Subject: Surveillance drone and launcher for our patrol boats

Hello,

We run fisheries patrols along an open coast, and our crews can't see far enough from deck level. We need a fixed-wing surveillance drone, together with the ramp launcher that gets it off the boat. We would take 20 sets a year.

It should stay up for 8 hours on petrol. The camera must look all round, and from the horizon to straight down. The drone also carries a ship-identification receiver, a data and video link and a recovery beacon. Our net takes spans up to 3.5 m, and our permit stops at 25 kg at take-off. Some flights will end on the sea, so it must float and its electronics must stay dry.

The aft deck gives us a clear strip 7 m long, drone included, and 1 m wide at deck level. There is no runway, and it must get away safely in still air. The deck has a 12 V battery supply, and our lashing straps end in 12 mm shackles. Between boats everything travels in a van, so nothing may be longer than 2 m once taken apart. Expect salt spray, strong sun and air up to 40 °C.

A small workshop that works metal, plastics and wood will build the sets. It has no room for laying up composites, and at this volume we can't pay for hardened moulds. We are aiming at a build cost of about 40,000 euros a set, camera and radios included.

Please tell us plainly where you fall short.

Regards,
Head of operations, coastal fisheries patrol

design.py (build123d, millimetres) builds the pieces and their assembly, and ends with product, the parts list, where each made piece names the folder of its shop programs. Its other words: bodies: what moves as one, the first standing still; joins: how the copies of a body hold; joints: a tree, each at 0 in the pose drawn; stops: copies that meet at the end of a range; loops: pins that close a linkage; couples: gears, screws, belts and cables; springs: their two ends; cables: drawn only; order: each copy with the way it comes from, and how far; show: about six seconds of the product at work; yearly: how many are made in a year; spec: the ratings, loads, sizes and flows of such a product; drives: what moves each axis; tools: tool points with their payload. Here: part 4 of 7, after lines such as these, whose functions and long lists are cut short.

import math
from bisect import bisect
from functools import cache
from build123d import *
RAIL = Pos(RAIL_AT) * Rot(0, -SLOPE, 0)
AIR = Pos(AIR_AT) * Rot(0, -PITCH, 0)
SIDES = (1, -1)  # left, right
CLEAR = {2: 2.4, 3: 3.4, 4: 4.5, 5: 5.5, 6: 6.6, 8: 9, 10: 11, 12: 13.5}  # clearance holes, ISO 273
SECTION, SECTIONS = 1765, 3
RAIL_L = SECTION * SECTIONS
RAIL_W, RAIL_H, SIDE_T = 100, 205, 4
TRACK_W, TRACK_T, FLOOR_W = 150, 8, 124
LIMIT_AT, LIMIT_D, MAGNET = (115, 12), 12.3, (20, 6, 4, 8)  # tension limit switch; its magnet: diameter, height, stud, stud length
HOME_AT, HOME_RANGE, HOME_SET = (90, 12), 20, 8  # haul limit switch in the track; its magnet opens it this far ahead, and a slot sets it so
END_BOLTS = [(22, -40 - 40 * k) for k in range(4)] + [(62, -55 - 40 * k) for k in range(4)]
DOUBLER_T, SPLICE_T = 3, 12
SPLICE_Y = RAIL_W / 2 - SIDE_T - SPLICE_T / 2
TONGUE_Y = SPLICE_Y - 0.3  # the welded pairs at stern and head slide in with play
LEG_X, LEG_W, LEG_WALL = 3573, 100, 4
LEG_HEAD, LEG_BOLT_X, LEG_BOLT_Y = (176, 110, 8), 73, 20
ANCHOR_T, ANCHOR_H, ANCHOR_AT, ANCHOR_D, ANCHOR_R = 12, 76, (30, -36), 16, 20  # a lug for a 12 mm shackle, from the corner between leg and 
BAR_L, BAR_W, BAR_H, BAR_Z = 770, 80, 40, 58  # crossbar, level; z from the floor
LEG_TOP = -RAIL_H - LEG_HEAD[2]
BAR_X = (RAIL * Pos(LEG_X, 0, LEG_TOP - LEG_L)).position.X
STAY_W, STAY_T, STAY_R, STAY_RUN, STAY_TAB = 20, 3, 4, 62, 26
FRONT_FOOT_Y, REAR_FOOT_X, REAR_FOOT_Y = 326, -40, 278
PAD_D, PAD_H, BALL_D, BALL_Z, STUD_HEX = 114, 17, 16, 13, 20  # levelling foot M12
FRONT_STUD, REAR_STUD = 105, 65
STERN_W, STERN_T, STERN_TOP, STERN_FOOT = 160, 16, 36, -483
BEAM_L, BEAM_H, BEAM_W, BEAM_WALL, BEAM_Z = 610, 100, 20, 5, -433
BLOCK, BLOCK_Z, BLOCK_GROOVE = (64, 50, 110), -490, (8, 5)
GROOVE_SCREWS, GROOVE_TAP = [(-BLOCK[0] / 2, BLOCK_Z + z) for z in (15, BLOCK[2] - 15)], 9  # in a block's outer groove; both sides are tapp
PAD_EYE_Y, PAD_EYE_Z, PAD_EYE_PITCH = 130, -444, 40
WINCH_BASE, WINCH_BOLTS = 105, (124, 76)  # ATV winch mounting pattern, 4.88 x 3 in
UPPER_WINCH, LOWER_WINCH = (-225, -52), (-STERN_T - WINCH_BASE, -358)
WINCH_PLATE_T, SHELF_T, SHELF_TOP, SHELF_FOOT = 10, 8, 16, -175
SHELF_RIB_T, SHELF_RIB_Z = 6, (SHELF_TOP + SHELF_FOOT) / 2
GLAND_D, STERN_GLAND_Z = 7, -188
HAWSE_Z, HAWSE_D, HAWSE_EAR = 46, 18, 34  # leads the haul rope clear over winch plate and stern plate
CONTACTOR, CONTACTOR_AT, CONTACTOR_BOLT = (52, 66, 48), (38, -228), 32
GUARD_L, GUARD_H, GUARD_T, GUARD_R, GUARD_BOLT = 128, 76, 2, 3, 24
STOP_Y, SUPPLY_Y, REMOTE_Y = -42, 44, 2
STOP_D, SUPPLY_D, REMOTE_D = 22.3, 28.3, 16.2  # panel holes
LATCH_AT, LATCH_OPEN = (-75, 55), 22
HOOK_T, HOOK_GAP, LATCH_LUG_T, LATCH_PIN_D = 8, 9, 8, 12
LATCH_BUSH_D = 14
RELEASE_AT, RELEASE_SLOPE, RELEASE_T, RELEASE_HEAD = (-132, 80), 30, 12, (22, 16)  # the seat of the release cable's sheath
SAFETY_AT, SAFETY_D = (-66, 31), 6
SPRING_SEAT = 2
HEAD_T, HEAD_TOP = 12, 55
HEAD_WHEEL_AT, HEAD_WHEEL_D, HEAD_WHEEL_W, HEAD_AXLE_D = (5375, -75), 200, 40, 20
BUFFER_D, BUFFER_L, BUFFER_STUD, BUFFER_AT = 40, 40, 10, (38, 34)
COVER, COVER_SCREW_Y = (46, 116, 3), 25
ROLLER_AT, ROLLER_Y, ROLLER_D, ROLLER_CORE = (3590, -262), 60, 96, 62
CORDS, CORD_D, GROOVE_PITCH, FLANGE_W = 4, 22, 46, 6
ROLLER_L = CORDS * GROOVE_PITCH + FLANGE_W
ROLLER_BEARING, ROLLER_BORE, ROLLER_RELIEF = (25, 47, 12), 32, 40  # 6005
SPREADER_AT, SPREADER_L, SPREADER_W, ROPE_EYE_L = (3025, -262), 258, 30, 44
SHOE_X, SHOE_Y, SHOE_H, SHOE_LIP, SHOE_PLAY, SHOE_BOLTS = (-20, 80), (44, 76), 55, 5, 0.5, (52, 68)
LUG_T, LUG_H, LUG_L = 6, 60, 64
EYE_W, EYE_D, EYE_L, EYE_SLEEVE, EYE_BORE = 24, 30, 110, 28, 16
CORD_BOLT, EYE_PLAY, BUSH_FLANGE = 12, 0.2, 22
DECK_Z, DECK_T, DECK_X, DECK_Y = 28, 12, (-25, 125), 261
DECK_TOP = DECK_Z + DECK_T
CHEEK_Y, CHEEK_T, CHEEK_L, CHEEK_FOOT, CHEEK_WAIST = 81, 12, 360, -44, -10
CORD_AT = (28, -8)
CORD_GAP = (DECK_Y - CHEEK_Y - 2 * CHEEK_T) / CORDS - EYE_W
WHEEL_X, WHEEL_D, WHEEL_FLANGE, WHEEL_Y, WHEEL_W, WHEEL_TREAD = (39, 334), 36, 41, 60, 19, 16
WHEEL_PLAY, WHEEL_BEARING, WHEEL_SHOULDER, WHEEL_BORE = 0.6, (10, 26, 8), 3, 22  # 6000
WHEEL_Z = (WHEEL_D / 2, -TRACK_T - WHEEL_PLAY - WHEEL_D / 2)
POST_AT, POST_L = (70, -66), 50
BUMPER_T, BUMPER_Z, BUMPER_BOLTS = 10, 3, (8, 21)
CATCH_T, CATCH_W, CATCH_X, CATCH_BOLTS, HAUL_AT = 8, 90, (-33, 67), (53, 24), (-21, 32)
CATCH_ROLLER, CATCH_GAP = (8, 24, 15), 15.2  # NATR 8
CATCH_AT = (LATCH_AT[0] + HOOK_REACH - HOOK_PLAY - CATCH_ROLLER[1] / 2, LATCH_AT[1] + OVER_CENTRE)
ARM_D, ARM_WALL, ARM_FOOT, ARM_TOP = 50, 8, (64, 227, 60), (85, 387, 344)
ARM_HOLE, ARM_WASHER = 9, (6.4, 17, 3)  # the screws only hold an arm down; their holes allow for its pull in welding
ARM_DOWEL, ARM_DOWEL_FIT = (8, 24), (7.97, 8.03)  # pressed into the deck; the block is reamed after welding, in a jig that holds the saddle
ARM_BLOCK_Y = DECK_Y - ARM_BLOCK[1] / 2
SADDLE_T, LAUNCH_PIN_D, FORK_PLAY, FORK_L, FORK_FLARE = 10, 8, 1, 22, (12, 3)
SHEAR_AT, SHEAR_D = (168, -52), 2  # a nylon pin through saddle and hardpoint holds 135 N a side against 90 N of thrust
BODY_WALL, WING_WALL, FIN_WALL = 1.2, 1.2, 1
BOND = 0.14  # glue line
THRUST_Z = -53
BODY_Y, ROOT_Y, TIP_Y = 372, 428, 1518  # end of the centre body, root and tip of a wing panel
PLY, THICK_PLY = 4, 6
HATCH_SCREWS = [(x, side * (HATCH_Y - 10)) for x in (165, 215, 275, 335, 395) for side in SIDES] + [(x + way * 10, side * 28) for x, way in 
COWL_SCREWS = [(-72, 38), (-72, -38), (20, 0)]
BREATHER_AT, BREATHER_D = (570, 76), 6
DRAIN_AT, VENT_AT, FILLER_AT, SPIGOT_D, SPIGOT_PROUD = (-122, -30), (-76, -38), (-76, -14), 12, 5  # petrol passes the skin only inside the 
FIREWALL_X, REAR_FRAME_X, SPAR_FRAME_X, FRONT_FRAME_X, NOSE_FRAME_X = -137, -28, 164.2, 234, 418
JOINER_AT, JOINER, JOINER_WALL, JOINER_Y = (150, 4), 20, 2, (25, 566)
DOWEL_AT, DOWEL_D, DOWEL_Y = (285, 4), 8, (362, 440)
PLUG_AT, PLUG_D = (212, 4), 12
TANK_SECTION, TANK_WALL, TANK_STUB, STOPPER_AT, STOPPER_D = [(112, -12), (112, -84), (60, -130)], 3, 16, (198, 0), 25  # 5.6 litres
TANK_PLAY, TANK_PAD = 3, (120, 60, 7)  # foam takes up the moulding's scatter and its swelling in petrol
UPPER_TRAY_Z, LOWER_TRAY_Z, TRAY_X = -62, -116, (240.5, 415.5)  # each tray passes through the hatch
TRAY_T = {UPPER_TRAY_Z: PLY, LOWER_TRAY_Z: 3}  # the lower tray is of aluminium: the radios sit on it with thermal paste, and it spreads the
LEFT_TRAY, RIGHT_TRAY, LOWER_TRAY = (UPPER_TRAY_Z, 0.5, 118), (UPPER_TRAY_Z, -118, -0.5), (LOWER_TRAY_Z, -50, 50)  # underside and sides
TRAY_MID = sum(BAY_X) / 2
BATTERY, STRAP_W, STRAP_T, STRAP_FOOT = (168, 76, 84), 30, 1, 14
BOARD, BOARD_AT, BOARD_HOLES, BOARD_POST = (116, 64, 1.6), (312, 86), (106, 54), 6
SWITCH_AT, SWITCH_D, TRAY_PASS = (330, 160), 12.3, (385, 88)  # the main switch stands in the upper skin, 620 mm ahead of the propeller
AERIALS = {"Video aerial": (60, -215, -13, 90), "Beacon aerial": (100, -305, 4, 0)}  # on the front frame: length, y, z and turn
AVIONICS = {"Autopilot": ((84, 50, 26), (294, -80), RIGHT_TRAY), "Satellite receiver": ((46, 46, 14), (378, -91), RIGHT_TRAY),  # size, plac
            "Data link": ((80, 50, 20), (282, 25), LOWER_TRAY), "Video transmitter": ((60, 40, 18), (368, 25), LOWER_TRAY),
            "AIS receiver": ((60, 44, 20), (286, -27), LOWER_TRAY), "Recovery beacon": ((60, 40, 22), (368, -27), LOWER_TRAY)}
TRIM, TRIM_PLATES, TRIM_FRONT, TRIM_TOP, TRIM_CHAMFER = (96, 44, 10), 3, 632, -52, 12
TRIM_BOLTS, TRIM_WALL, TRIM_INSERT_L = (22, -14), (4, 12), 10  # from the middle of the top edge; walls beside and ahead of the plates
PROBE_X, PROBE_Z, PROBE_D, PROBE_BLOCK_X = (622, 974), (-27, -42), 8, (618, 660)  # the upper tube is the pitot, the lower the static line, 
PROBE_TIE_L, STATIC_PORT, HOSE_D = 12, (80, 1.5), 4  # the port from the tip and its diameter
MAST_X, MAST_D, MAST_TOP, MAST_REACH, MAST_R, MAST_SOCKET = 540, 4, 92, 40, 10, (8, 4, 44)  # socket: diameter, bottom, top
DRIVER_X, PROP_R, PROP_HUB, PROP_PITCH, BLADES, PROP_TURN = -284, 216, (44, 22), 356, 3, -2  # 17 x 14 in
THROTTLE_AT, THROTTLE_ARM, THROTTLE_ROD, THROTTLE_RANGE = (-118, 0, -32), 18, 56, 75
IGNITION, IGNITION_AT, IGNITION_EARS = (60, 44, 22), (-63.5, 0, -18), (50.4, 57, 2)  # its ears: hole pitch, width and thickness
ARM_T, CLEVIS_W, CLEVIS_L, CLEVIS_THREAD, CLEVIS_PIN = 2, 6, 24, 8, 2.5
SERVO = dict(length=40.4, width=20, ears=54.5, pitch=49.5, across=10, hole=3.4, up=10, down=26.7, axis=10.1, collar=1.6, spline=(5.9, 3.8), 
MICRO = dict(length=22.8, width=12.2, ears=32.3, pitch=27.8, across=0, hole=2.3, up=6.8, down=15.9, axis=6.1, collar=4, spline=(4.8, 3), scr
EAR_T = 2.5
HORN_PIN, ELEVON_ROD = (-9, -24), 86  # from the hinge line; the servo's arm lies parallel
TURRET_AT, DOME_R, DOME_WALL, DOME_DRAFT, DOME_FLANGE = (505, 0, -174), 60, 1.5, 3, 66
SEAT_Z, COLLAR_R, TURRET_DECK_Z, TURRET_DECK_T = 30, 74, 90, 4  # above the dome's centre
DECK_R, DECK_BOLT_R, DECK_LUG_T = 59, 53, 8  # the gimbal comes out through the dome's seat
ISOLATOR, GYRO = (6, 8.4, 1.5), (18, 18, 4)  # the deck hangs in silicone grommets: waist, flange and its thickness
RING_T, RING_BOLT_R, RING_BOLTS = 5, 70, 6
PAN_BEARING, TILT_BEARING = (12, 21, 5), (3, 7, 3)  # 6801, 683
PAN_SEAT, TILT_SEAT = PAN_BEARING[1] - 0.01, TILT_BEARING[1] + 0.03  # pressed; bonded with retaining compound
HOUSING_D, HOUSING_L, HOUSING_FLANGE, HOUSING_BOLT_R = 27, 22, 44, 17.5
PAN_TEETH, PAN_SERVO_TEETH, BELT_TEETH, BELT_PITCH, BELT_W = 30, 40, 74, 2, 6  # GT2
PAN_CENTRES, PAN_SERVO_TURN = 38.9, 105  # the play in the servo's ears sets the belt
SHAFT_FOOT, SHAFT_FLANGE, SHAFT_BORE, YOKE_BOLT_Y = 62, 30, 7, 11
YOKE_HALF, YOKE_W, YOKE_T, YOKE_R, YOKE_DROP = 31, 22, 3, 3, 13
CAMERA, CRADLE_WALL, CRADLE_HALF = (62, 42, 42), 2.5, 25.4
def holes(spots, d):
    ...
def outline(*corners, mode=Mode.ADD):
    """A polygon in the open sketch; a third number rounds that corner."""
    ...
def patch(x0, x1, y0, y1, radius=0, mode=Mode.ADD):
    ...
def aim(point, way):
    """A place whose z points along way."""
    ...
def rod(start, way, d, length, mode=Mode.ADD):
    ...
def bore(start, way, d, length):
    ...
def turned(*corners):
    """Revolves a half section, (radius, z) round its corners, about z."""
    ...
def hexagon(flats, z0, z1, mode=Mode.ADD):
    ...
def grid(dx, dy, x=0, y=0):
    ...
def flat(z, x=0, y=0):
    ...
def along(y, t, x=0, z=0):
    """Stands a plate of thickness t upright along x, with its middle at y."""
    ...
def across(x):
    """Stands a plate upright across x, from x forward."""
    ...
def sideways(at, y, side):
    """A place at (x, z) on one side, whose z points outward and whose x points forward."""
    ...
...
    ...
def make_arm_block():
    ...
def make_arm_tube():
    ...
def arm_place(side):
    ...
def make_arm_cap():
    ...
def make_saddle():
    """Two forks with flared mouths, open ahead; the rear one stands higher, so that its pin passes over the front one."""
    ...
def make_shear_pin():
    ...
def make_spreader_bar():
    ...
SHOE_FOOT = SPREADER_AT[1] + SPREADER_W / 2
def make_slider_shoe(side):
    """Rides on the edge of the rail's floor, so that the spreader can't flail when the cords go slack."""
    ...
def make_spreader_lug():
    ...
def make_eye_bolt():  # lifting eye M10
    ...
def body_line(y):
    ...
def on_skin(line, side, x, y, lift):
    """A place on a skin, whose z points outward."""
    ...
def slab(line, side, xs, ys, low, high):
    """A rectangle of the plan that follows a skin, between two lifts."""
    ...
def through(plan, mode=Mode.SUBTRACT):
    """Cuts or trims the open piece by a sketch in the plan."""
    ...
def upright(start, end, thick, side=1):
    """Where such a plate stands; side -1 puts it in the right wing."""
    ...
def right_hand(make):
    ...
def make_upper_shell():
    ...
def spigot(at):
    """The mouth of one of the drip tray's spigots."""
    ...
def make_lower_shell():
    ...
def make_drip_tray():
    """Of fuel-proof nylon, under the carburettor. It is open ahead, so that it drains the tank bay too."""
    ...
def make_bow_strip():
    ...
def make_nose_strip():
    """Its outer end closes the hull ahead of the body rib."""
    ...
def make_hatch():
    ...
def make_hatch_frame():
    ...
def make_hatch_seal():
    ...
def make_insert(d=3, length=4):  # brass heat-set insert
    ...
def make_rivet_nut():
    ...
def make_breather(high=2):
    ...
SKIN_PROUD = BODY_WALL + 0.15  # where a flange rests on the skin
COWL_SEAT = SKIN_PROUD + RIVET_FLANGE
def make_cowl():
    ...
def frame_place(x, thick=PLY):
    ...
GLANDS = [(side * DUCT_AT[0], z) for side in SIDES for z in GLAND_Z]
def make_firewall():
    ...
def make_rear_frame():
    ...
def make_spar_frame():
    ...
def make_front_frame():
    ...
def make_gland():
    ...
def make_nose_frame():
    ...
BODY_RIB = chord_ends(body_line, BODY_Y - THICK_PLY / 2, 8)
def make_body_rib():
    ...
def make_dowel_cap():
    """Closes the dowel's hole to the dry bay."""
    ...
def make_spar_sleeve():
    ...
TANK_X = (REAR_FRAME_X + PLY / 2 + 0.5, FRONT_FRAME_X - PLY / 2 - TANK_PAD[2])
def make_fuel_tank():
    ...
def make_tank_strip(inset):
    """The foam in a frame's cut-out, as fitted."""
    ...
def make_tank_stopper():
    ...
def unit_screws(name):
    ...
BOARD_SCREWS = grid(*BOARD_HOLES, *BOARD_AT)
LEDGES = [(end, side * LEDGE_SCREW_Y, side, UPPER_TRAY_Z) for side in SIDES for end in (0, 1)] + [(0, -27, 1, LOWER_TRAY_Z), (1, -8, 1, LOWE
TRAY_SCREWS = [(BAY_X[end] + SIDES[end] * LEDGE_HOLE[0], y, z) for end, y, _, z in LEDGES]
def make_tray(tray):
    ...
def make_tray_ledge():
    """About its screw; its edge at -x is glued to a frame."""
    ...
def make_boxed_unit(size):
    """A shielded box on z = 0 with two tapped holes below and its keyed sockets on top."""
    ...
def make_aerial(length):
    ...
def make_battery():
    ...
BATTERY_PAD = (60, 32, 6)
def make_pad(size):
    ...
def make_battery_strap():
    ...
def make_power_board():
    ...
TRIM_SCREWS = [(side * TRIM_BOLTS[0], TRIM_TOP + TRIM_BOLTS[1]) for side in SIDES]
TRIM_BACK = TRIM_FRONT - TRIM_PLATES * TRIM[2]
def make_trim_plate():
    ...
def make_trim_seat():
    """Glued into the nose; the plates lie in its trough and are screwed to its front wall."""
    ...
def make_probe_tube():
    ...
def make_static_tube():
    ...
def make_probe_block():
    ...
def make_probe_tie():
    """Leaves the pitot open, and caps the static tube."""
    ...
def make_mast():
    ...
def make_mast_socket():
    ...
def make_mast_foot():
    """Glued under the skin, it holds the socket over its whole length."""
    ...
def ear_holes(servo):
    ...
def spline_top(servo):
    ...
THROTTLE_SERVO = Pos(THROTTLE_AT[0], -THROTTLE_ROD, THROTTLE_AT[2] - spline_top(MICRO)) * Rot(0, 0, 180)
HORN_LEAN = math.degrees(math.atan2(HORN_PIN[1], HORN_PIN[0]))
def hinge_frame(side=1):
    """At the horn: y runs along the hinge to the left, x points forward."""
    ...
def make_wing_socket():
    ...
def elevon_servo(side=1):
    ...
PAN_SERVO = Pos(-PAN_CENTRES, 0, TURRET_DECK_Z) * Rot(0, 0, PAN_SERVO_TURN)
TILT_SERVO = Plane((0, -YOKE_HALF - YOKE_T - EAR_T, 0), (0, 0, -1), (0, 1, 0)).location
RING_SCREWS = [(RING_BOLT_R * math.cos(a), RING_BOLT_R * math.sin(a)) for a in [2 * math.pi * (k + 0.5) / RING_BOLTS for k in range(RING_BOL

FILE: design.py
HOUSING_SCREWS = [(HOUSING_BOLT_R * math.cos(a), HOUSING_BOLT_R * math.sin(a)) for a in [2 * math.pi * k / 3 for k in range(3)]]
DECK_SCREW_SPOTS = [(DECK_BOLT_R * math.cos(a), DECK_BOLT_R * math.sin(a)) for a in [math.radians(PAN_SERVO_TURN - 90 + 120 * k) for k in range(3)]]
HOUSING_TOP = TURRET_DECK_Z + 4
ISOLATOR_FOOT = TURRET_DECK_Z - TURRET_DECK_T - ISOLATOR[2]
DOME_SEAL, SEAL_GROOVE = (124, 3), (3.9, 2.2)  # O-ring; width and depth of its groove
DOME_RISE = SEAT_Z - DOME_WALL


def dome_side(radius, z):
    """The radius at height z of the drafted wall that continues a sphere."""
    lean = math.radians(DOME_DRAFT)
    return radius / math.cos(lean) + z * math.tan(lean)


def dome_section(radius, top):
    lean = math.radians(DOME_DRAFT)
    touch = (radius * math.cos(lean), -radius * math.sin(lean))
    ThreePointArc((0, -radius), (radius * math.sin(0.7), -radius * math.cos(0.7)), touch)
    Line(touch, (dome_side(radius, top), top))


def make_dome():
    inner = DOME_R - DOME_WALL
    with BuildPart() as dome:
        with BuildSketch(Plane.XZ):
            with BuildLine():
                dome_section(DOME_R, DOME_RISE)
                Polyline((dome_side(DOME_R, DOME_RISE), DOME_RISE), (DOME_FLANGE, DOME_RISE), (DOME_FLANGE, SEAT_Z), (dome_side(inner, SEAT_Z), SEAT_Z))
                dome_section(inner, SEAT_Z)
                Line((0, -inner), (0, -DOME_R))
            make_face()
        revolve(axis=Axis.Z)
    return dome.part


def make_dome_ring():
    """Its upper face lies on z = 0."""
    lip, rebate = dome_side(DOME_R, SEAT_Z) + 1.2, DOME_WALL + 0.15
    with BuildPart() as ring:
        turned((lip, -RING_T), (COLLAR_R - 1, -RING_T), (COLLAR_R - 0.5, 0.5 - RING_T), (COLLAR_R - 0.5, 0), (DOME_FLANGE + 0.5, 0), (DOME_FLANGE + 0.5, -rebate), (lip, -rebate))
        for x, y in RING_SCREWS:
            bore((x, y, 0), (0, 0, -1), 3.2, RING_T)
    return ring.part


def make_o_ring(size):
    with BuildPart() as ring:
        Torus((size[0] + size[1]) / 2, size[1] / 2)
    return ring.part


def make_turret_base():
    x, _, z = TURRET_AT
    groove, top, rim = (DOME_SEAL[0] + DOME_SEAL[1]) / 2, TURRET_DECK_Z + ISOLATOR[2], DECK_R - 2
    half, floor = SEAL_GROOVE[0] / 2, SEAT_Z + SEAL_GROOVE[1]
    with BuildPart() as base:
        turned((DOME_R, SEAT_Z), (groove - half, SEAT_Z), (groove - half, floor), (groove + half, floor), (groove + half, SEAT_Z), (COLLAR_R, SEAT_Z), (COLLAR_R, top + 3), (rim, top + 3), (rim, top),
               (COLLAR_R - 2, top), (COLLAR_R - 2, SEAT_Z + 12), (DOME_R + 5, SEAT_Z + 10), (DOME_R, SEAT_Z + 4))
        with BuildPart():  # flange, glued inside the hull
            add(Pos(-x, 0, -z) * slab(body_line, -1, (x - 84, x + 84), (-84, 84), -BOND - 2, -BOND))
            with BuildSketch(mode=Mode.PRIVATE) as flange:
                Circle(COLLAR_R + 8)
                holes([(0, 0)], 2 * COLLAR_R - 2)
            through(flange.sketch, Mode.INTERSECT)
        with BuildSketch(Plane.XY.offset(top)):  # lugs for the deck
            with PolarLocations(DECK_BOLT_R + 7, 3, PAN_SERVO_TURN - 90):
                SlotCenterToCenter(14, 11)
        extrude(amount=DECK_LUG_T)
        for u, v in DECK_SCREW_SPOTS:
            bore((u, v, top), (0, 0, 1), 4, DECK_LUG_T - 1.5)
        for u, v in RING_SCREWS:
            bore((u, v, SEAT_Z), (0, 0, 1), 2.3, 9)
    return base.part


def make_turret_deck():
    top, under = TURRET_DECK_Z, TURRET_DECK_Z - TURRET_DECK_T
    with BuildPart() as deck:
        turned((DECK_R, under), (DECK_R, top), (HOUSING_D / 2 + 0.2, top), (HOUSING_D / 2 + 0.2, under - 4), (HOUSING_FLANGE / 2, under - 4), (HOUSING_FLANGE / 2, under))
        with BuildSketch(Plane(PAN_SERVO)):
            patch(SERVO["axis"] - SERVO["length"] - 9, SERVO["axis"] + 9, -SERVO["width"] / 2, SERVO["width"] / 2)
        extrude(amount=-8)
        with BuildSketch(Plane(PAN_SERVO)):
            patch(SERVO["axis"] - SERVO["length"] - 0.3, SERVO["axis"] + 0.3, -SERVO["width"] / 2 - 0.3, SERVO["width"] / 2 + 0.3)
            with Locations(*ear_holes(SERVO)):
                Circle(1.15)
        with BuildSketch(Plane.XY.offset(top)):
            with Locations(*HOUSING_SCREWS):
                Circle(1.15)
            with Locations(*DECK_SCREW_SPOTS):
                Circle(ISOLATOR[0] / 2)
            with PolarLocations(40, 2, -45, 240):
                Circle(13)
        extrude(amount=-9, mode=Mode.SUBTRACT)
    return deck.part


def make_deck_isolator():
    """The deck's upper face lies on z = 0."""
    waist, flange, thick = ISOLATOR
    with BuildPart() as grommet:
        turned((1.6, thick), (flange / 2, thick), (flange / 2, 0), (waist / 2, 0), (waist / 2, -TURRET_DECK_T), (flange / 2, -TURRET_DECK_T), (flange / 2, -TURRET_DECK_T - thick), (1.6, -TURRET_DECK_T - thick))
    return grommet.part


def make_pan_housing():
    """Its upper face lies on z = 0."""
    seat, deep, flange = PAN_SEAT / 2, PAN_BEARING[2], HOUSING_TOP - TURRET_DECK_Z
    with BuildPart() as housing:
        turned((seat + 0.3, 0), (HOUSING_FLANGE / 2, 0), (HOUSING_FLANGE / 2, -flange), (HOUSING_D / 2, -flange), (HOUSING_D / 2, 0.5 - HOUSING_L), (HOUSING_D / 2 - 0.5, -HOUSING_L), (seat + 0.3, -HOUSING_L),
               (seat, 0.3 - HOUSING_L), (seat, deep - HOUSING_L), (9, deep - HOUSING_L), (9, -deep), (seat, -deep), (seat, -0.3))
        for x, y in HOUSING_SCREWS:
            bore((x, y, 0), (0, 0, -1), 3.2, flange)
    return housing.part


PULLEY_HUB, PULLEY_FACE = 8, 7
BELT_Z = HOUSING_TOP + PULLEY_HUB + 1 + PULLEY_FACE / 2
SHAFT_TOP = HOUSING_TOP + PULLEY_HUB + PULLEY_FACE + 4


def make_pan_shaft():
    r, shoulder = PAN_BEARING[0] / 2, HOUSING_TOP - HOUSING_L
    with BuildPart() as shaft:
        turned((SHAFT_BORE / 2, SHAFT_FOOT), (SHAFT_FLANGE / 2, SHAFT_FOOT), (SHAFT_FLANGE / 2, SHAFT_FOOT + 6), (r + 1.2, SHAFT_FOOT + 6), (r + 1.2, shoulder), (r, shoulder), (r, SHAFT_TOP - 0.5), (r - 0.5, SHAFT_TOP), (SHAFT_BORE / 2, SHAFT_TOP))
        for side in SIDES:
            bore((0, side * YOKE_BOLT_Y, SHAFT_FOOT), (0, 0, 1), 3, 6)
    return shaft.part


def pitch_radius(teeth):
    return teeth * BELT_PITCH / (2 * math.pi)


def toothed(teeth):
    """Adds a GT2 pulley's teeth and flanges about z = 0."""
    tip = pitch_radius(teeth) - 0.25
    with BuildSketch(mode=Mode.PRIVATE) as rim:
        Circle(tip)
        with PolarLocations(tip - 0.15, teeth):
            Circle(0.62, mode=Mode.SUBTRACT)
    extrude(rim.sketch, PULLEY_FACE / 2, both=True)
    for way in SIDES:
        rod((0, 0, way * PULLEY_FACE / 2), (0, 0, way), 2 * tip + 3.4, 1)


SET_SCREW_Z = -PULLEY_FACE / 2 - 4.5


def make_pan_pulley():
    with BuildPart() as pulley:
        toothed(PAN_TEETH)
        rod((0, 0, -PULLEY_FACE / 2), (0, 0, -1), 20, PULLEY_HUB)
        rod((0, 0, -PULLEY_FACE / 2), (0, 0, -1), 14.4, PULLEY_HUB + 1)
        bore((0, 0, PULLEY_FACE), (0, 0, -1), PAN_BEARING[0], 30)
        bore((0, 0, SET_SCREW_Z), (1, 0, 0), 3, 12)
    return pulley.part


def make_set_screw():  # ISO 4026 M3 x 4
    with BuildPart() as screw:
        turned(*shank(3, 4), (0, 0))
        hexagon(1.5, -1.2, 0, Mode.SUBTRACT)
    return screw.part


PAN_SPLINE_TOP = TURRET_DECK_Z + spline_top(SERVO)


def make_servo_pulley():
    with BuildPart() as pulley:
        toothed(PAN_SERVO_TEETH)
        bore((0, 0, PAN_SPLINE_TOP - BELT_Z), (0, 0, -1), SERVO["spline"][0], 10)
        bore((0, 0, -PULLEY_FACE), (0, 0, 1), CLEAR[3], 2 * PULLEY_FACE)
    return pulley.part


def make_pan_belt():
    with BuildPart() as belt:
        with BuildSketch():
            for grow, mode in ((0.9, Mode.ADD), (-0.25, Mode.SUBTRACT)):
                near, far = pitch_radius(PAN_TEETH) + grow, pitch_radius(PAN_SERVO_TEETH) + grow
                sin = (far - near) / PAN_CENTRES
                cos = math.sqrt(1 - sin * sin)
                a, b = [(near * sin, way * near * cos) for way in SIDES], [(far * sin - PAN_CENTRES, way * far * cos) for way in SIDES]
                with BuildLine():
                    ThreePointArc(a[0], (near, 0), a[1])
                    Line(a[1], b[1])
                    ThreePointArc(b[1], (-PAN_CENTRES - far, 0), b[0])
                    Line(b[0], a[0])
                make_face(mode=mode)
        extrude(amount=BELT_W / 2, both=True)
    return belt.part


def make_yoke():
    inner, outer, top = YOKE_HALF, YOKE_HALF + YOKE_T, SHAFT_FOOT
    half = [(inner, top - YOKE_T, YOKE_R), (inner, -YOKE_DROP), (outer, -YOKE_DROP), (outer, top, YOKE_R + YOKE_T)]
    with BuildPart() as yoke:
        with BuildSketch(Plane.YZ):
            outline(*half, *[(-u, v, *r) for u, v, *r in half[::-1]])
        extrude(amount=YOKE_W / 2, both=True)
        for y, d in ((0, SHAFT_BORE + 1), (YOKE_BOLT_Y, CLEAR[3]), (-YOKE_BOLT_Y, CLEAR[3])):
            bore((0, y, top), (0, 0, -1), d, YOKE_T)
        bore((0, inner, 0), (0, 1, 0), TILT_SEAT, YOKE_T)
        with BuildSketch(Plane(TILT_SERVO).offset(EAR_T)):
            patch(MICRO["axis"] - MICRO["length"] - 0.2, MICRO["axis"] + 0.2, -MICRO["width"] / 2 - 0.2, MICRO["width"] / 2 + 0.2)
            with Locations(*ear_holes(MICRO)):
                Circle(1)
        extrude(amount=YOKE_T, mode=Mode.SUBTRACT)
    return yoke.part


def make_yoke_bush():
    with BuildPart() as bush:
        turned((3.3, -1), (5.5, -1), (5.5, 0), ((SHAFT_BORE + 1) / 2, 0), ((SHAFT_BORE + 1) / 2, YOKE_T - 0.2), (3.3, YOKE_T - 0.2))
    return bush.part


CAMERA_SCREWS = [(way * CAMERA[0] / 4, 0) for way in SIDES]
CRADLE_FLOOR, CRADLE_TOP = -CAMERA[2] / 2 - CRADLE_WALL, CAMERA[2] / 2 + CRADLE_WALL + 0.5


def make_cradle():
    long, wide, high = CAMERA
    with BuildPart() as cradle:
        with BuildSketch(Plane.YZ):
            patch(-CRADLE_HALF, CRADLE_HALF, CRADLE_FLOOR, CRADLE_TOP, 9)
            patch(-wide / 2 - 0.3, wide / 2 + 0.3, -high / 2, high / 2 + 0.5, 6, Mode.SUBTRACT)
        extrude(amount=long / 2 - 6, both=True)
        rod((0, CRADLE_HALF, 0), (0, 1, 0), 10, YOKE_HALF - CRADLE_HALF - 0.6)
        bore((0, YOKE_HALF, 0), (0, -1, 0), 4, 8.6)
        bore((0, -CRADLE_HALF, 0), (0, 1, 0), MICRO["spline"][0] + 0.1, 3)  # the spline is bonded in
        for x, y in CAMERA_SCREWS:
            bore((x, y, CRADLE_FLOOR), (0, 0, 1), CLEAR[3], CRADLE_WALL)
    return cradle.part


def make_camera():
    long, wide, high = CAMERA
    with BuildPart() as camera:
        with BuildSketch(Plane.YZ):
            RectangleRounded(wide, high, 7)
        extrude(amount=long / 2, both=True)
        rod((long / 2, 0, 0), (1, 0, 0), 36, 16)
        bore((long / 2 + 16, 0, 0), (-1, 0, 0), 30, 3)
        for x, y in CAMERA_SCREWS:
            bore((x, y, -high / 2), (0, 0, 1), 3, 7)
    return camera.part


# ================================================================ places that repeat
SECTION_X = [k * SECTION for k in range(SECTIONS)]
ENDS = [(x + SECTION * (way < 0), way) for x in SECTION_X for way in SIDES]  # where a section ends, and the way into it
END_PLACES = [(x, way, side) for x, way in ENDS for side in SIDES]
WHEELS = [((x, z), side) for side in SIDES for x in WHEEL_X for z in WHEEL_Z]
CORD_EYE_Y = [CHEEK_Y + CHEEK_T + CORD_GAP + k * (EYE_W + CORD_GAP) for k in range(CORDS)]
LUG_Y = [SPREADER_L / 2 + k * (EYE_W + LUG_T) for k in range(CORDS + 1)]
EACH_CORD = [(side, k) for side in SIDES for k in range(CORDS)]
CORD_DROP = math.degrees(math.atan2(CORD_AT[1] - ROLLER_AT[1] - (ROLLER_CORE + CORD_D) / 2, ROLLER_AT[0] - CORD_AT[0]))
RETURN_DROP = math.degrees(math.atan2((ROLLER_CORE + CORD_D) / 2, ROLLER_AT[0] - SPREADER_AT[0]))
CORD_ENDS = [sideways(CORD_AT, CORD_EYE_Y[k] - EYE_PLAY, side) * Rot(0, 0, side * CORD_DROP) for side, k in EACH_CORD]
CATCH_OUT = CATCH_GAP / 2 + CATCH_T
LIMIT_SWITCHES = [Pos(*LIMIT_AT, SIDE_T - RAIL_H), Pos(*HOME_AT, -TRACK_T) * Rot(180, 0, 0)]  # tension, haul
DAMPERS = [aim((DECK_X[1], side * BUFFER_AT[0], BUFFER_AT[1]), (1, 0, 0)) for side in SIDES]
WINCHES = (UPPER_WINCH, LOWER_WINCH)
FRONT_FEET = [Pos(BAR_X, y, 0) for y in (FRONT_FOOT_Y, 0, -FRONT_FOOT_Y)]
REAR_SEATS = [(RAIL * Pos(REAR_FOOT_X, side * REAR_FOOT_Y, BLOCK_Z)).position for side in SIDES]
REAR_FEET = [Pos(seat.X, seat.Y, 0) for seat in REAR_SEATS]
STAYS = [Pos(BAR_X, side * LEG_W / 2, BAR_Z + BAR_H) * Rot(0, 0, 90 * side) for side in SIDES]
GUARD = Pos(0, 0, CONTACTOR_AT[1]) * across(-GUARD_L)
CONTACTORS = [Plane((-STERN_T, side * CONTACTOR_AT[0], CONTACTOR_AT[1]), (0, -1, 0), (-1, 0, 0)).location for side in SIDES]
X, Y, Z = (1, 0, 0), (0, 1, 0), (0, 0, 1)
AFT, RIGHT, BELOW = (-1, 0, 0), (0, -1, 0), (0, 0, -1)


def copies(frame, piece, places):
    return [frame * place * piece for place in places]


ENGINE = Pos(0, 0, THRUST_Z)
HUB = Plane((DRIVER_X, 0, THRUST_Z), Z, AFT).location * Rot(0, 0, -PROP_TURN)
TRAY_TOP = UPPER_TRAY_Z + PLY
LEDGE_PLACES = [Plane((x, y, z - THICK_PLY / 2), (SIDES[end], 0, 0), (0, 0, SIDES[end] * run)).location * flat(-THICK_PLY / 2) for (x, y, z), (end, _, run, _) in zip(TRAY_SCREWS, LEDGES)]
VENT, FILLER = spigot(VENT_AT), spigot(FILLER_AT)
SWITCH = on_skin(body_line, 1, *SWITCH_AT, SKIN_PROUD)
BOARD_Z = TRAY_TOP + BOARD_POST
IGNITION_PLACE = Pos(IGNITION_AT)
HATCH_WASHER_T = 0.8


def avionics_place(name):
    _, (x, y), tray = AVIONICS[name]
    return flat(tray[0] + TRAY_T[tray[0]], x, y)


def aerial_place(name):
    _, y, z, turn = AERIALS[name]
    return flat(z, 0, y) * across(FRONT_FRAME_X + PLY / 2) * Rot(0, 0, turn)


def elevon_pin(side, x):
    """A clevis pin of the elevon's rod: z points inboard along the hinge, x forward."""
    return hinge_frame(side) * Plane((x + HORN_PIN[0], 0, HORN_PIN[1]), X, (0, -side, 0)).location


THROTTLE_PIN = Pos(THROTTLE_AT) * Pos(THROTTLE_ARM, 0, 0) * Rot(0, 0, -90)
LINKS = [(elevon_pin(1, 0), ELEVON_ROD), (elevon_pin(-1, 0), ELEVON_ROD), (THROTTLE_PIN, THROTTLE_ROD)]  # first pin and length
CLEVISES = [pin * end for pin, length in LINKS for end in (Pos(), Pos(length, 0, 0) * Rot(0, 0, 180))]
PUSHRODS = [pin * aim((CLEVIS_L - CLEVIS_THREAD, 0, 0), AFT) for pin, _ in LINKS]
ELEVON_ARMS = [elevon_servo(side) * flat(spline_top(SERVO)) * Rot(0, 0, side * HORN_LEAN) for side in SIDES]
THROTTLE_SERVO_ARM = THROTTLE_SERVO * flat(spline_top(MICRO)) * Rot(0, 0, 180)


if __name__ == "__main__":
    assembly = Compound(children=[
        # rail
        *copies(RAIL, make_rail_side(), [along(side * (RAIL_W - SIDE_T) / 2, SIDE_T, x) for x in SECTION_X for side in SIDES]),  # Rail side
        *copies(RAIL, make_rail_track(), [flat(-TRACK_T, x) for x in SECTION_X]),  # Rail track
        *copies(RAIL, make_rail_floor(), [flat(-RAIL_H, x) for x in SECTION_X]),  # Rail floor
        *copies(RAIL, make_doubler(), [Pos(x, side * (RAIL_W + DOUBLER_T) / 2, 0) * Rot(0, 0, 90 - 90 * way) * along(0, DOUBLER_T) for x, way, side in END_PLACES]),  # Doubler
        *copies(RAIL, make_button_screw(8, 20), [sideways((x + way * u, z), RAIL_W / 2 + DOUBLER_T, side) for x, way, side in END_PLACES for u, z in END_BOLTS]),  # Splice bolt
        *copies(RAIL, make_splice_plate(), [along(side * SPLICE_Y, SPLICE_T, x) for x in SECTION_X[1:] for side in SIDES]),  # Splice plate
        *copies(RAIL, make_head_cheek(), [along(side * TONGUE_Y, SPLICE_T, RAIL_L) for side in SIDES]),  # Head cheek
        RAIL * across(RAIL_L) * make_head_plate(),  # Head plate-1
        RAIL * sideways(HEAD_WHEEL_AT, 0, 1) * make_head_wheel(),  # Head wheel-1
        RAIL * sideways(HEAD_WHEEL_AT, -HEAD_AXLE_L / 2, 1) * make_head_axle(),  # Head axle-1
        RAIL * sideways(HEAD_WHEEL_AT, TONGUE_Y + SPLICE_T / 2, -1) * make_cap_screw(12, 110),  # Head bolt-1
        RAIL * sideways(HEAD_WHEEL_AT, TONGUE_Y + SPLICE_T / 2, 1) * make_nut(12, True),  # Head nut-1
        *copies(RAIL, make_studded(BUFFER_D, BUFFER_L, BUFFER_STUD, 10), [aim((RAIL_L, side * BUFFER_AT[0], BUFFER_AT[1]), AFT) for side in SIDES]),  # Buffer
        RAIL * flat(HEAD_TOP, RAIL_L + HEAD_T / 2) * make_buffer_cover(),  # Buffer cover-1
        *copies(RAIL, make_cap_screw(5, 12), [flat(HEAD_TOP + COVER[2], RAIL_L + HEAD_T / 2, side * COVER_SCREW_Y) for side in SIDES]),  # Cover screw
        *copies(RAIL, make_panel_part(LIMIT_D, 10, 8, 28), LIMIT_SWITCHES),  # Limit switch
        *copies(RAIL, make_panel_nut(LIMIT_D), [aim((*LIMIT_AT, -RAIL_H), BELOW), flat(0, *HOME_AT)]),  # Limit nut
        # front stand
        RAIL * flat(LEG_TOP, LEG_X) * make_leg(),  # Leg-1
        RAIL * flat(LEG_TOP, LEG_X) * make_leg_head(),  # Leg head-1
        *copies(RAIL, make_anchor_lug(), [flat(LEG_TOP, LEG_X) * Rot(0, 0, turn) * along(0, ANCHOR_T, LEG_W / 2) for turn in (0, 180)]),  # Anchor lug
        RAIL * flat(SIDE_T - RAIL_H, LEG_X) * make_nut_plate(),  # Nut plate-1
        *copies(RAIL, make_cap_screw(8, 25), [aim((x, y, LEG_TOP), BELOW) for x, y in sorted(grid(2 * LEG_BOLT_X, 2 * LEG_BOLT_Y, LEG_X))]),  # Leg bolt
        flat(BAR_Z + BAR_H, BAR_X) * make_leg_sole(),  # Leg sole-1
        flat(BAR_Z + BAR_H / 2, BAR_X) * make_crossbar(),  # Crossbar-1
        *copies(Pos(), make_stay(), STAYS),  # Stay
        *copies(Pos(), make_cap_screw(6, 12), [stay * spot for stay in STAYS for spot in (aim((STAY_TOP, 0, STAY_T), Z), aim((STAY_T, 0, STAY_TOP), X))]),  # Stay screw
        *copies(Pos(), make_foot_pad(), FRONT_FEET),  # Front pad
        *copies(flat(BALL_Z), make_foot_stud(FRONT_STUD), FRONT_FEET),  # Front stud
        *copies(flat(BAR_Z - NUT[12][1]), make_nut(12), FRONT_FEET),  # Front foot nut

        RAIL * sideways(ROLLER_AT, 0, 1) * make_roller_axle(),  # Roller axle-1
        *copies(RAIL, make_roller_collar(), [sideways(ROLLER_AT, LEG_W / 2, side) for side in SIDES]),  # Roller collar
        *copies(RAIL, make_cord_roller(), [sideways(ROLLER_AT, ROLLER_Y, side) for side in SIDES]),  # Cord roller
        *copies(RAIL, make_roller_spacer(), [sideways(ROLLER_AT, ROLLER_Y + ROLLER_BEARING[2], side) for side in SIDES]),  # Roller spacer
        *copies(RAIL, make_inner_ring(ROLLER_BEARING), [sideways(ROLLER_AT, ROLLER_Y + y, side) for side in SIDES for y in (0, ROLLER_L - ROLLER_BEARING[2])]),  # Roller inner ring
        *copies(RAIL, make_outer_ring(ROLLER_BEARING), [sideways(ROLLER_AT, ROLLER_Y + y, side) for side in SIDES for y in (0, ROLLER_L - ROLLER_BEARING[2])]),  # Roller outer ring
        *copies(RAIL, make_end_washer(), [sideways(ROLLER_AT, ROLLER_Y + ROLLER_L, side) for side in SIDES]),  # End washer
        *copies(RAIL, make_cap_screw(10, 25), [sideways(ROLLER_AT, ROLLER_Y + ROLLER_L + END_WASHER_T, side) for side in SIDES]),  # Roller bolt
        # stern
        RAIL * across(-STERN_T) * make_stern_plate(),  # Stern plate-1
        RAIL * aim((0, 0, STERN_GLAND_Z), X) * make_gland(),  # Stern grommet-1
        *copies(RAIL, make_stern_tongue(), [along(side * TONGUE_Y, SPLICE_T) for side in SIDES]),  # Stern tongue
        RAIL * across(WINCH_PLATE_X) * make_winch_plate(),  # Winch plate-1
        RAIL * aim((WINCH_PLATE_X, HAUL_AT[1], HAWSE_Z), AFT) * make_hawse(),  # Hawse-1
        RAIL * along(0, RELEASE_T) * make_release_bracket(),  # Release bracket-1
        *copies(RAIL, make_shelf(), [flat(SHELF_TOP - SHELF_T), flat(SHELF_FOOT + SHELF_T) * Rot(180, 0, 0)]),  # Shelf
        RAIL * along(0, SHELF_T) * make_shelf_web(),  # Shelf web-1
        *copies(RAIL, make_shelf_rib(), [flat(SHELF_RIB_Z) * Rot(turn, 0, 0) * flat(-SHELF_RIB_T / 2) for turn in (0, 180)]),  # Shelf rib
        RAIL * flat(BEAM_Z) * make_rear_beam(),  # Rear beam-1
        *copies(RAIL, make_cap_screw(8, 20), [aim((BEAM_WALL, y, z), X) for y, z in BEAM_BOLTS]),  # Beam bolt
        *copies(RAIL, make_pad_eye(), [flat(PAD_EYE_Z, 0, side * PAD_EYE_Y) * across(BEAM_WALL) for side in SIDES]),  # Pad eye
        *copies(RAIL, make_cap_screw(8, 16), [aim((0, y, z), AFT) for y, z in PAD_EYE_SCREWS]),  # Pad eye screw
        *copies(RAIL, make_foot_block(), [flat(BLOCK_Z, 0, side * REAR_FOOT_Y) for side in SIDES]),  # Foot block
        *copies(RAIL, make_cap_screw(8, 20), [aim((BEAM_WALL, y, z), X) for y, z in BLOCK_SCREWS]),  # Block bolt
        *copies(RAIL, make_button_screw(6, 12), [sideways(at, REAR_FOOT_Y + BLOCK[1] / 2, side) for side in SIDES for at in GROOVE_SCREWS]),  # Groove screw
        *copies(Pos(), make_foot_pad(), REAR_FEET),  # Rear pad
        *copies(flat(BALL_Z), make_foot_stud(REAR_STUD), REAR_FEET),  # Rear stud
        *copies(flat(-NUT[12][1]), make_nut(12), [Pos(seat) for seat in REAR_SEATS]),  # Rear foot nut
        *copies(RAIL, make_winch_case(), [flat(z, x) for x, z in WINCHES]),  # Winch case
        *copies(RAIL, make_winch_drum(), [sideways(winch, 0, 1) for winch in WINCHES]),  # Winch drum
        *copies(RAIL, make_cap_screw(8, 25), [aim((UPPER_WINCH[0] + WINCH_BASE + WINCH_PLATE_T, y, z), X) for y, z in winch_bolts(UPPER_WINCH)]),  # Winch bolt
        *copies(RAIL, make_cap_screw(8, 30), [aim((0, y, z), X) for y, z in winch_bolts(LOWER_WINCH) if (y, z) not in LOW_WINCH_BOLTS]),  # Lower winch bolt
        *copies(RAIL, make_cap_screw(8, 35), [aim((BEAM_WALL, y, z), X) for y, z in LOW_WINCH_BOLTS]),  # Long winch bolt
        *copies(RAIL, make_contactor(), CONTACTORS),  # Contactor
        *copies(RAIL, make_cap_screw(6, 12), [aim((-STERN_T - 3, y, z), AFT) for y, z in CONTACTOR_BOLTS]),  # Contactor screw
        RAIL * GUARD * make_guard(),  # Guard-1
        *copies(RAIL, make_button_screw(5, 10), [sideways((-STERN_T / 2, z), STERN_W / 2 + GUARD_T, side) for side in SIDES for z in GUARD_BOLTS]),  # Guard screw
        RAIL * GUARD * aim((STOP_Y, 0, 0), BELOW) * make_panel_part(STOP_D, 40, 32, 34),  # Emergency stop-1
        RAIL * GUARD * aim((SUPPLY_Y, 0, 0), BELOW) * make_panel_part(SUPPLY_D, 32, 22, 24),  # Supply socket-1
        RAIL * GUARD * aim((REMOTE_Y, 0, 0), BELOW) * make_panel_part(REMOTE_D, 18, 10, 14),  # Remote socket-1
        RAIL * GUARD * flat(GUARD_T, STOP_Y) * make_panel_nut(STOP_D),  # Stop nut-1
        RAIL * GUARD * flat(GUARD_T, SUPPLY_Y) * make_panel_nut(SUPPLY_D),  # Supply nut-1
        RAIL * GUARD * flat(GUARD_T, REMOTE_Y) * make_panel_nut(REMOTE_D),  # Remote nut-1
        *copies(RAIL, make_latch_lug(), [along(side * (HOOK_GAP + LATCH_LUG_T) / 2, LATCH_LUG_T) for side in SIDES]),  # Latch lug
        RAIL * along(0, HOOK_T, *LATCH_AT) * make_latch_hook(),  # Latch hook-1
        RAIL * sideways(LATCH_AT, -HOOK_T / 2, 1) * make_sleeve(LATCH_PIN_D + 0.08, LATCH_BUSH_D + 0.04, HOOK_T),  # Latch bush-1
        RAIL * sideways(LATCH_AT, LATCH_W / 2, 1) * make_latch_pin(),  # Latch pin-1
        RAIL * sideways(LATCH_AT, LATCH_GROOVE[0] - LATCH_W / 2, -1) * Rot(0, 0, -90) * make_e_clip(),  # Latch clip-1
        RAIL * sideways(SAFETY_AT, LATCH_W / 2, -1) * make_safety_pin(),  # Safety pin-1
        RAIL * flat(SHELF_TOP - SPRING_SEAT, SPRING_X) * make_latch_spring(),  # Latch spring-1
        # carriage
        RAIL * flat(DECK_Z) * make_deck(),  # Deck-1
        *copies(RAIL, make_wheel_cheek(), [along(side * (CHEEK_Y + CHEEK_T / 2), CHEEK_T) for side in SIDES]),  # Wheel cheek
        *copies(RAIL, make_cord_cheek(), [along(side * (DECK_Y - CHEEK_T / 2), CHEEK_T) for side in SIDES]),  # Cord cheek
        *copies(RAIL, make_cap_screw(6, 25), [flat(DECK_TOP, x, y) for x, y in DECK_SCREWS]),  # Deck screw
        *copies(RAIL, make_button_screw(6, 25), [flat(DECK_TOP, x, y) for x, y in CHEEK_SCREWS]),  # Cheek screw
        RAIL * flat(DECK_Z + POST_L, *POST_AT) * make_hex_screw(6, POST_L),  # Deck post-1
        RAIL * flat(DECK_TOP, *POST_AT) * make_nut(6),  # Post nut-1
        RAIL * aim((*HOME_MAGNET, DECK_Z), BELOW) * make_studded(*MAGNET),  # Home magnet-1
        RAIL * across(CHEEK_L) * make_bumper(),  # Bumper-1
        *copies(RAIL, make_button_screw(6, 20), [aim((CHEEK_L + BUMPER_T, y, z), X) for y, z in BUMPER_SCREWS]),  # Bumper screw
        *copies(RAIL, make_damper_body(), DAMPERS),  # Damper body
        *copies(RAIL, make_damper_rod(), DAMPERS),  # Damper rod
        RAIL * flat(DECK_TOP) * make_catch_plate(),  # Catch plate-1
        *copies(RAIL, make_cap_screw(8, 20), [flat(DECK_TOP + CATCH_T, x, y) for x, y in CATCH_SCREWS]),  # Catch screw
        *copies(RAIL, make_catch_lug(), [along(side * (CATCH_GAP + CATCH_T) / 2, CATCH_T) for side in SIDES]),  # Catch lug
        RAIL * sideways(CATCH_AT, -CATCH_ROLLER[2] / 2, 1) * make_inner_ring(CATCH_ROLLER),  # Catch hub-1
        RAIL * sideways(CATCH_AT, 0.5 - CATCH_ROLLER[2] / 2, 1) * make_outer_ring((*CATCH_ROLLER[:2], CATCH_ROLLER[2] - 1)),  # Catch roller-1
        RAIL * sideways(CATCH_AT, CATCH_OUT, 1) * make_cap_screw(8, 40),  # Catch bolt-1
        RAIL * sideways(CATCH_AT, CATCH_OUT, -1) * make_nut(8, True),  # Catch nut-1
        *copies(RAIL, make_carriage_wheel(), [sideways(at, WHEEL_Y, side) for at, side in WHEELS]),  # Carriage wheel
        *copies(RAIL, make_inner_ring(WHEEL_BEARING), [sideways(at, y, side) for at, side in WHEELS for y in WHEEL_RING_Y]),  # Wheel inner ring
        *copies(RAIL, make_outer_ring(WHEEL_BEARING), [sideways(at, y, side) for at, side in WHEELS for y in WHEEL_RING_Y]),  # Wheel outer ring
        *copies(RAIL, make_wheel_spacer(), [sideways(at, WHEEL_SPACER_Y, side) for at, side in WHEELS]),  # Wheel spacer
        *copies(RAIL, make_button_screw(10, 30), [sideways(at, -WHEEL_Y - WHEEL_SHOULDER, -side) for at, side in WHEELS]),  # Wheel bolt
        *copies(RAIL, make_cord_bush(), [sideways(CORD_AT, CORD_EYE_Y[k] - CORD_GAP, side) for side, k in EACH_CORD]),  # Cord bush
        *copies(RAIL, make_cord_eye(), CORD_ENDS),  # Carriage eye
        *copies(RAIL, make_cap_screw(CORD_BOLT, 180), [sideways(CORD_AT, DECK_Y, side) for side in SIDES]),  # Cord bolt
        *copies(RAIL, make_arm_block(), [flat(DECK_TOP, ARM_FOOT[0], side * ARM_BLOCK_Y) * Rot(0, 0, 90 - 90 * side) for side in SIDES]),  # Arm block
        *copies(RAIL, make_parallel_pin(*ARM_DOWEL), [flat(DECK_Z, x, y) for x, y in ARM_DOWELS]),  # Arm dowel
        *copies(RAIL, make_sleeve(*ARM_WASHER), [aim((x, y, DECK_Z), BELOW) for x, y in ARM_SCREWS]),  # Arm washer
        *copies(RAIL, make_cap_screw(6, 30), [aim((x, y, DECK_Z - ARM_WASHER[2]), BELOW) for x, y in ARM_SCREWS]),  # Arm screw
        *copies(RAIL, make_arm_tube(), [arm_place(side) for side in SIDES]),  # Arm tube
        *copies(RAIL, make_arm_cap(), [flat(ARM_TOP[2], ARM_TOP[0], side * ARM_TOP[1]) for side in SIDES]),  # Arm cap
        *copies(RAIL, make_saddle(), [along(side * ARM_TOP[1], SADDLE_T) for side in SIDES]),  # Saddle
        *copies(AIR, make_shear_pin(), [sideways(SHEAR_AT, ARM_TOP[1] + SADDLE_T / 2, side) for side in SIDES]),  # Shear pin
        # spreader
        RAIL * flat(SPREADER_AT[1], SPREADER_AT[0]) * make_spreader_bar(),  # Spreader bar-1
        *copies(RAIL, make_spreader_lug(), [sideways(SPREADER_AT, y, side) for side in SIDES for y in LUG_Y]),  # Spreader lug
        *copies(RAIL, make_cord_eye(), [sideways(SPREADER_AT, LUG_Y[k] + LUG_T, side) * Rot(0, 0, side * RETURN_DROP) for side, k in EACH_CORD]),  # Spreader eye
        *copies(RAIL, make_cap_screw(EYE_BORE, 160), [sideways(SPREADER_AT, LUG_Y[-1] + LUG_T, side) for side in SIDES]),  # Spreader bolt
        RAIL * flat(SHOE_FOOT, SPREADER_AT[0]) * make_slider_shoe(1),  # Left slider shoe-1
        RAIL * flat(SHOE_FOOT, SPREADER_AT[0]) * make_slider_shoe(-1),  # Right slider shoe-1
        *copies(RAIL, make_cap_screw(6, 45), [aim((SPREADER_AT[0], side * y, SHOE_FOOT - SPREADER_W), BELOW) for side in SIDES for y in SHOE_BOLTS]),  # Shoe screw
        RAIL * Plane((SPREADER_AT[0] - SPREADER_W / 2, 0, SPREADER_AT[1]), Y, AFT).location * make_eye_bolt(),  # Rope eye-1
        RAIL * flat(SHOE_FOOT, SPREADER_AT[0], LIMIT_AT[1]) * make_studded(*MAGNET),  # Limit magnet-1
        # centre body
        AIR * make_lower_shell(),  # Lower shell-1
        AIR * make_upper_shell(),  # Upper shell-1
        AIR * make_bow_strip(),  # Bow strip-1
        AIR * make_nose_strip(),  # Left nose strip-1
        AIR * right_hand(make_nose_strip),  # Right nose strip-1
        AIR * make_drip_tray(),  # Drip tray-1
        AIR * make_hatch(),  # Hatch-1
        AIR * make_hatch_frame(),  # Hatch frame-1
        AIR * make_hatch_seal(),  # Hatch seal-1
        *copies(AIR, make_insert(), [on_skin(body_line, 1, x, y, -BOND - 0.1) for x, y in HATCH_SCREWS]),  # Hatch insert
        *copies(AIR, make_sleeve(3, 7, HATCH_WASHER_T), [on_skin(body_line, 1, x, y, BODY_WALL) for x, y in HATCH_SCREWS]),  # Hatch washer
        *copies(AIR, make_button_screw(3, 8), [on_skin(body_line, 1, x, y, BODY_WALL + HATCH_WASHER_T) for x, y in HATCH_SCREWS]),  # Hatch screw
        AIR * make_cowl(),  # Cowl-1
        *copies(AIR, make_rivet_nut(), [on_skin(body_line, 1, x, y, SKIN_PROUD) for x, y in COWL_SCREWS]),  # Rivet nut
        *copies(AIR, make_cap_screw(3, 10), [on_skin(body_line, 1, x, y, COWL_SEAT + 2) for x, y in COWL_SCREWS]),  # Cowl screw
        *copies(AIR, make_breather(), [on_skin(body_line, 1, BREATHER_AT[0], side * BREATHER_AT[1], SKIN_PROUD) for side in SIDES]),  # Breather
        AIR * frame_place(FIREWALL_X, THICK_PLY) * make_firewall(),  # Firewall-1
        AIR * frame_place(REAR_FRAME_X) * make_rear_frame(),  # Rear frame-1
        AIR * frame_place(SPAR_FRAME_X) * make_spar_frame(),  # Spar frame-1
        AIR * frame_place(FRONT_FRAME_X) * make_front_frame(),  # Front frame-1
        *copies(AIR, make_gland(), [aim((FRONT_FRAME_X + PLY / 2, y, z), X) for y, z in GLANDS]),  # Grommet
        AIR * frame_place(NOSE_FRAME_X) * make_nose_frame(),  # Nose frame-1
        *copies(AIR, make_body_rib(), [upright(*BODY_RIB, THICK_PLY, side) for side in SIDES]),  # Body rib
        *copies(AIR, make_dowel_cap(), [sideways(DOWEL_AT, THICK_PLY - BODY_Y, -side) for side in SIDES]),  # Dowel cap
        AIR * flat(JOINER_AT[1], JOINER_AT[0]) * make_spar_sleeve(),  # Spar sleeve-1
        *copies(AIR, make_wing_socket(), [sideways(PLUG_AT, BODY_Y - THICK_PLY, side) for side in SIDES]),  # Wing socket
        AIR * make_fuel_tank(),  # Fuel tank-1
        AIR * flat(TANK_SECTION[0][1] + 0.2, *STOPPER_AT) * make_tank_stopper(),  # Tank stopper-1
        AIR * VENT * make_breather(),  # Tank vent-1
        AIR * FILLER * make_breather(5),  # Fuel filler-1
        AIR * frame_place(SPAR_FRAME_X) * make_tank_strip(0),  # Tank strip-1
        AIR * frame_place(REAR_FRAME_X) * make_tank_strip(TANK_STUB),  # Stub strip-1
        AIR * flat(-65) * across(TANK_X[1]) * make_pad(TANK_PAD),  # Tank pad-1
        AIR * make_trim_seat(),  # Trim seat-1
        *copies(AIR, make_insert(5, TRIM_INSERT_L), [aim((TRIM_FRONT, y, z), AFT) for y, z in TRIM_SCREWS]),  # Trim insert
        *copies(AIR, make_trim_plate(), [across(TRIM_FRONT - (k + 1) * TRIM[2]) for k in range(TRIM_PLATES)]),  # Trim plate
        *copies(AIR, make_hex_screw(5, 40), [aim((TRIM_BACK, y, z), AFT) for y, z in TRIM_SCREWS]),  # Trim screw
        AIR * aim((PROBE_X[0], 0, PROBE_Z[0]), X) * make_probe_tube(),  # Probe tube-1
        AIR * flat(PROBE_Z[1]) * across(PROBE_X[0]) * make_static_tube(),  # Static tube-1
        AIR * make_probe_block(),  # Probe block-1
        AIR * flat(sum(PROBE_Z) / 2) * across(PROBE_X[1] - PROBE_TIE_L) * make_probe_tie(),  # Probe tie-1
        AIR * flat(0, MAST_X) * make_mast(),  # Mast-1
        AIR * flat(0, MAST_X) * make_mast_socket(),  # Mast socket-1
        AIR * make_mast_foot(),  # Mast foot-1
        # avionics
        *copies(AIR, make_tray_ledge(), LEDGE_PLACES),  # Tray ledge
        AIR * flat(UPPER_TRAY_Z) * make_tray(LEFT_TRAY),  # Left tray-1
        AIR * flat(UPPER_TRAY_Z) * make_tray(RIGHT_TRAY),  # Right tray-1
        AIR * flat(LOWER_TRAY_Z) * make_tray(LOWER_TRAY),  # Lower tray-1
        *copies(AIR, make_button_screw(3, 10), [flat(z + TRAY_T[z], x, y) for x, y, z in TRAY_SCREWS]),  # Tray screw
        AIR * avionics_place("Autopilot") * make_boxed_unit(AVIONICS["Autopilot"][0]),  # Autopilot-1
        AIR * avionics_place("Satellite receiver") * make_boxed_unit(AVIONICS["Satellite receiver"][0]),  # Satellite receiver-1
        AIR * avionics_place("Data link") * make_boxed_unit(AVIONICS["Data link"][0]),  # Data link-1
        AIR * avionics_place("Video transmitter") * make_boxed_unit(AVIONICS["Video transmitter"][0]),  # Video transmitter-1
        AIR * avionics_place("AIS receiver") * make_boxed_unit(AVIONICS["AIS receiver"][0]),  # AIS receiver-1
        AIR * avionics_place("Recovery beacon") * make_boxed_unit(AVIONICS["Recovery beacon"][0]),  # Recovery beacon-1
        AIR * aerial_place("Video aerial") * make_aerial(AERIALS["Video aerial"][0]),  # Video aerial-1
        AIR * aerial_place("Beacon aerial") * make_aerial(AERIALS["Beacon aerial"][0]),  # Beacon aerial-1
        *copies(AIR, make_button_screw(3, 10), [aim((x, y, AVIONICS[name][2][0]), BELOW) for name in AVIONICS for x, y in unit_screws(name)]),  # Unit screw
        AIR * flat(BOARD_Z, *BOARD_AT) * make_power_board(),  # Power board-1
        *copies(AIR, make_sleeve(3.2, 6, BOARD_POST), [flat(TRAY_TOP, x, y) for x, y in BOARD_SCREWS]),  # Board spacer
        *copies(AIR, make_cap_screw(3, 16), [flat(BOARD_Z + BOARD[2], x, y) for x, y in BOARD_SCREWS]),  # Board screw
        *copies(AIR, make_nut(3, True), [aim((x, y, UPPER_TRAY_Z), BELOW) for x, y in BOARD_SCREWS]),  # Board nut
        AIR * flat(TRAY_TOP, TRAY_MID) * make_battery(),  # Battery-1
        *copies(AIR, make_pad(BATTERY_PAD), [Plane((TRAY_MID + way * BATTERY[0] / 2, 0, TRAY_TOP + 21), Y, (way, 0, 0)).location for way in SIDES]),  # Battery pad
        AIR * flat(TRAY_TOP, TRAY_MID) * Rot(0, 0, 90) * make_battery_strap(),  # Battery strap-1
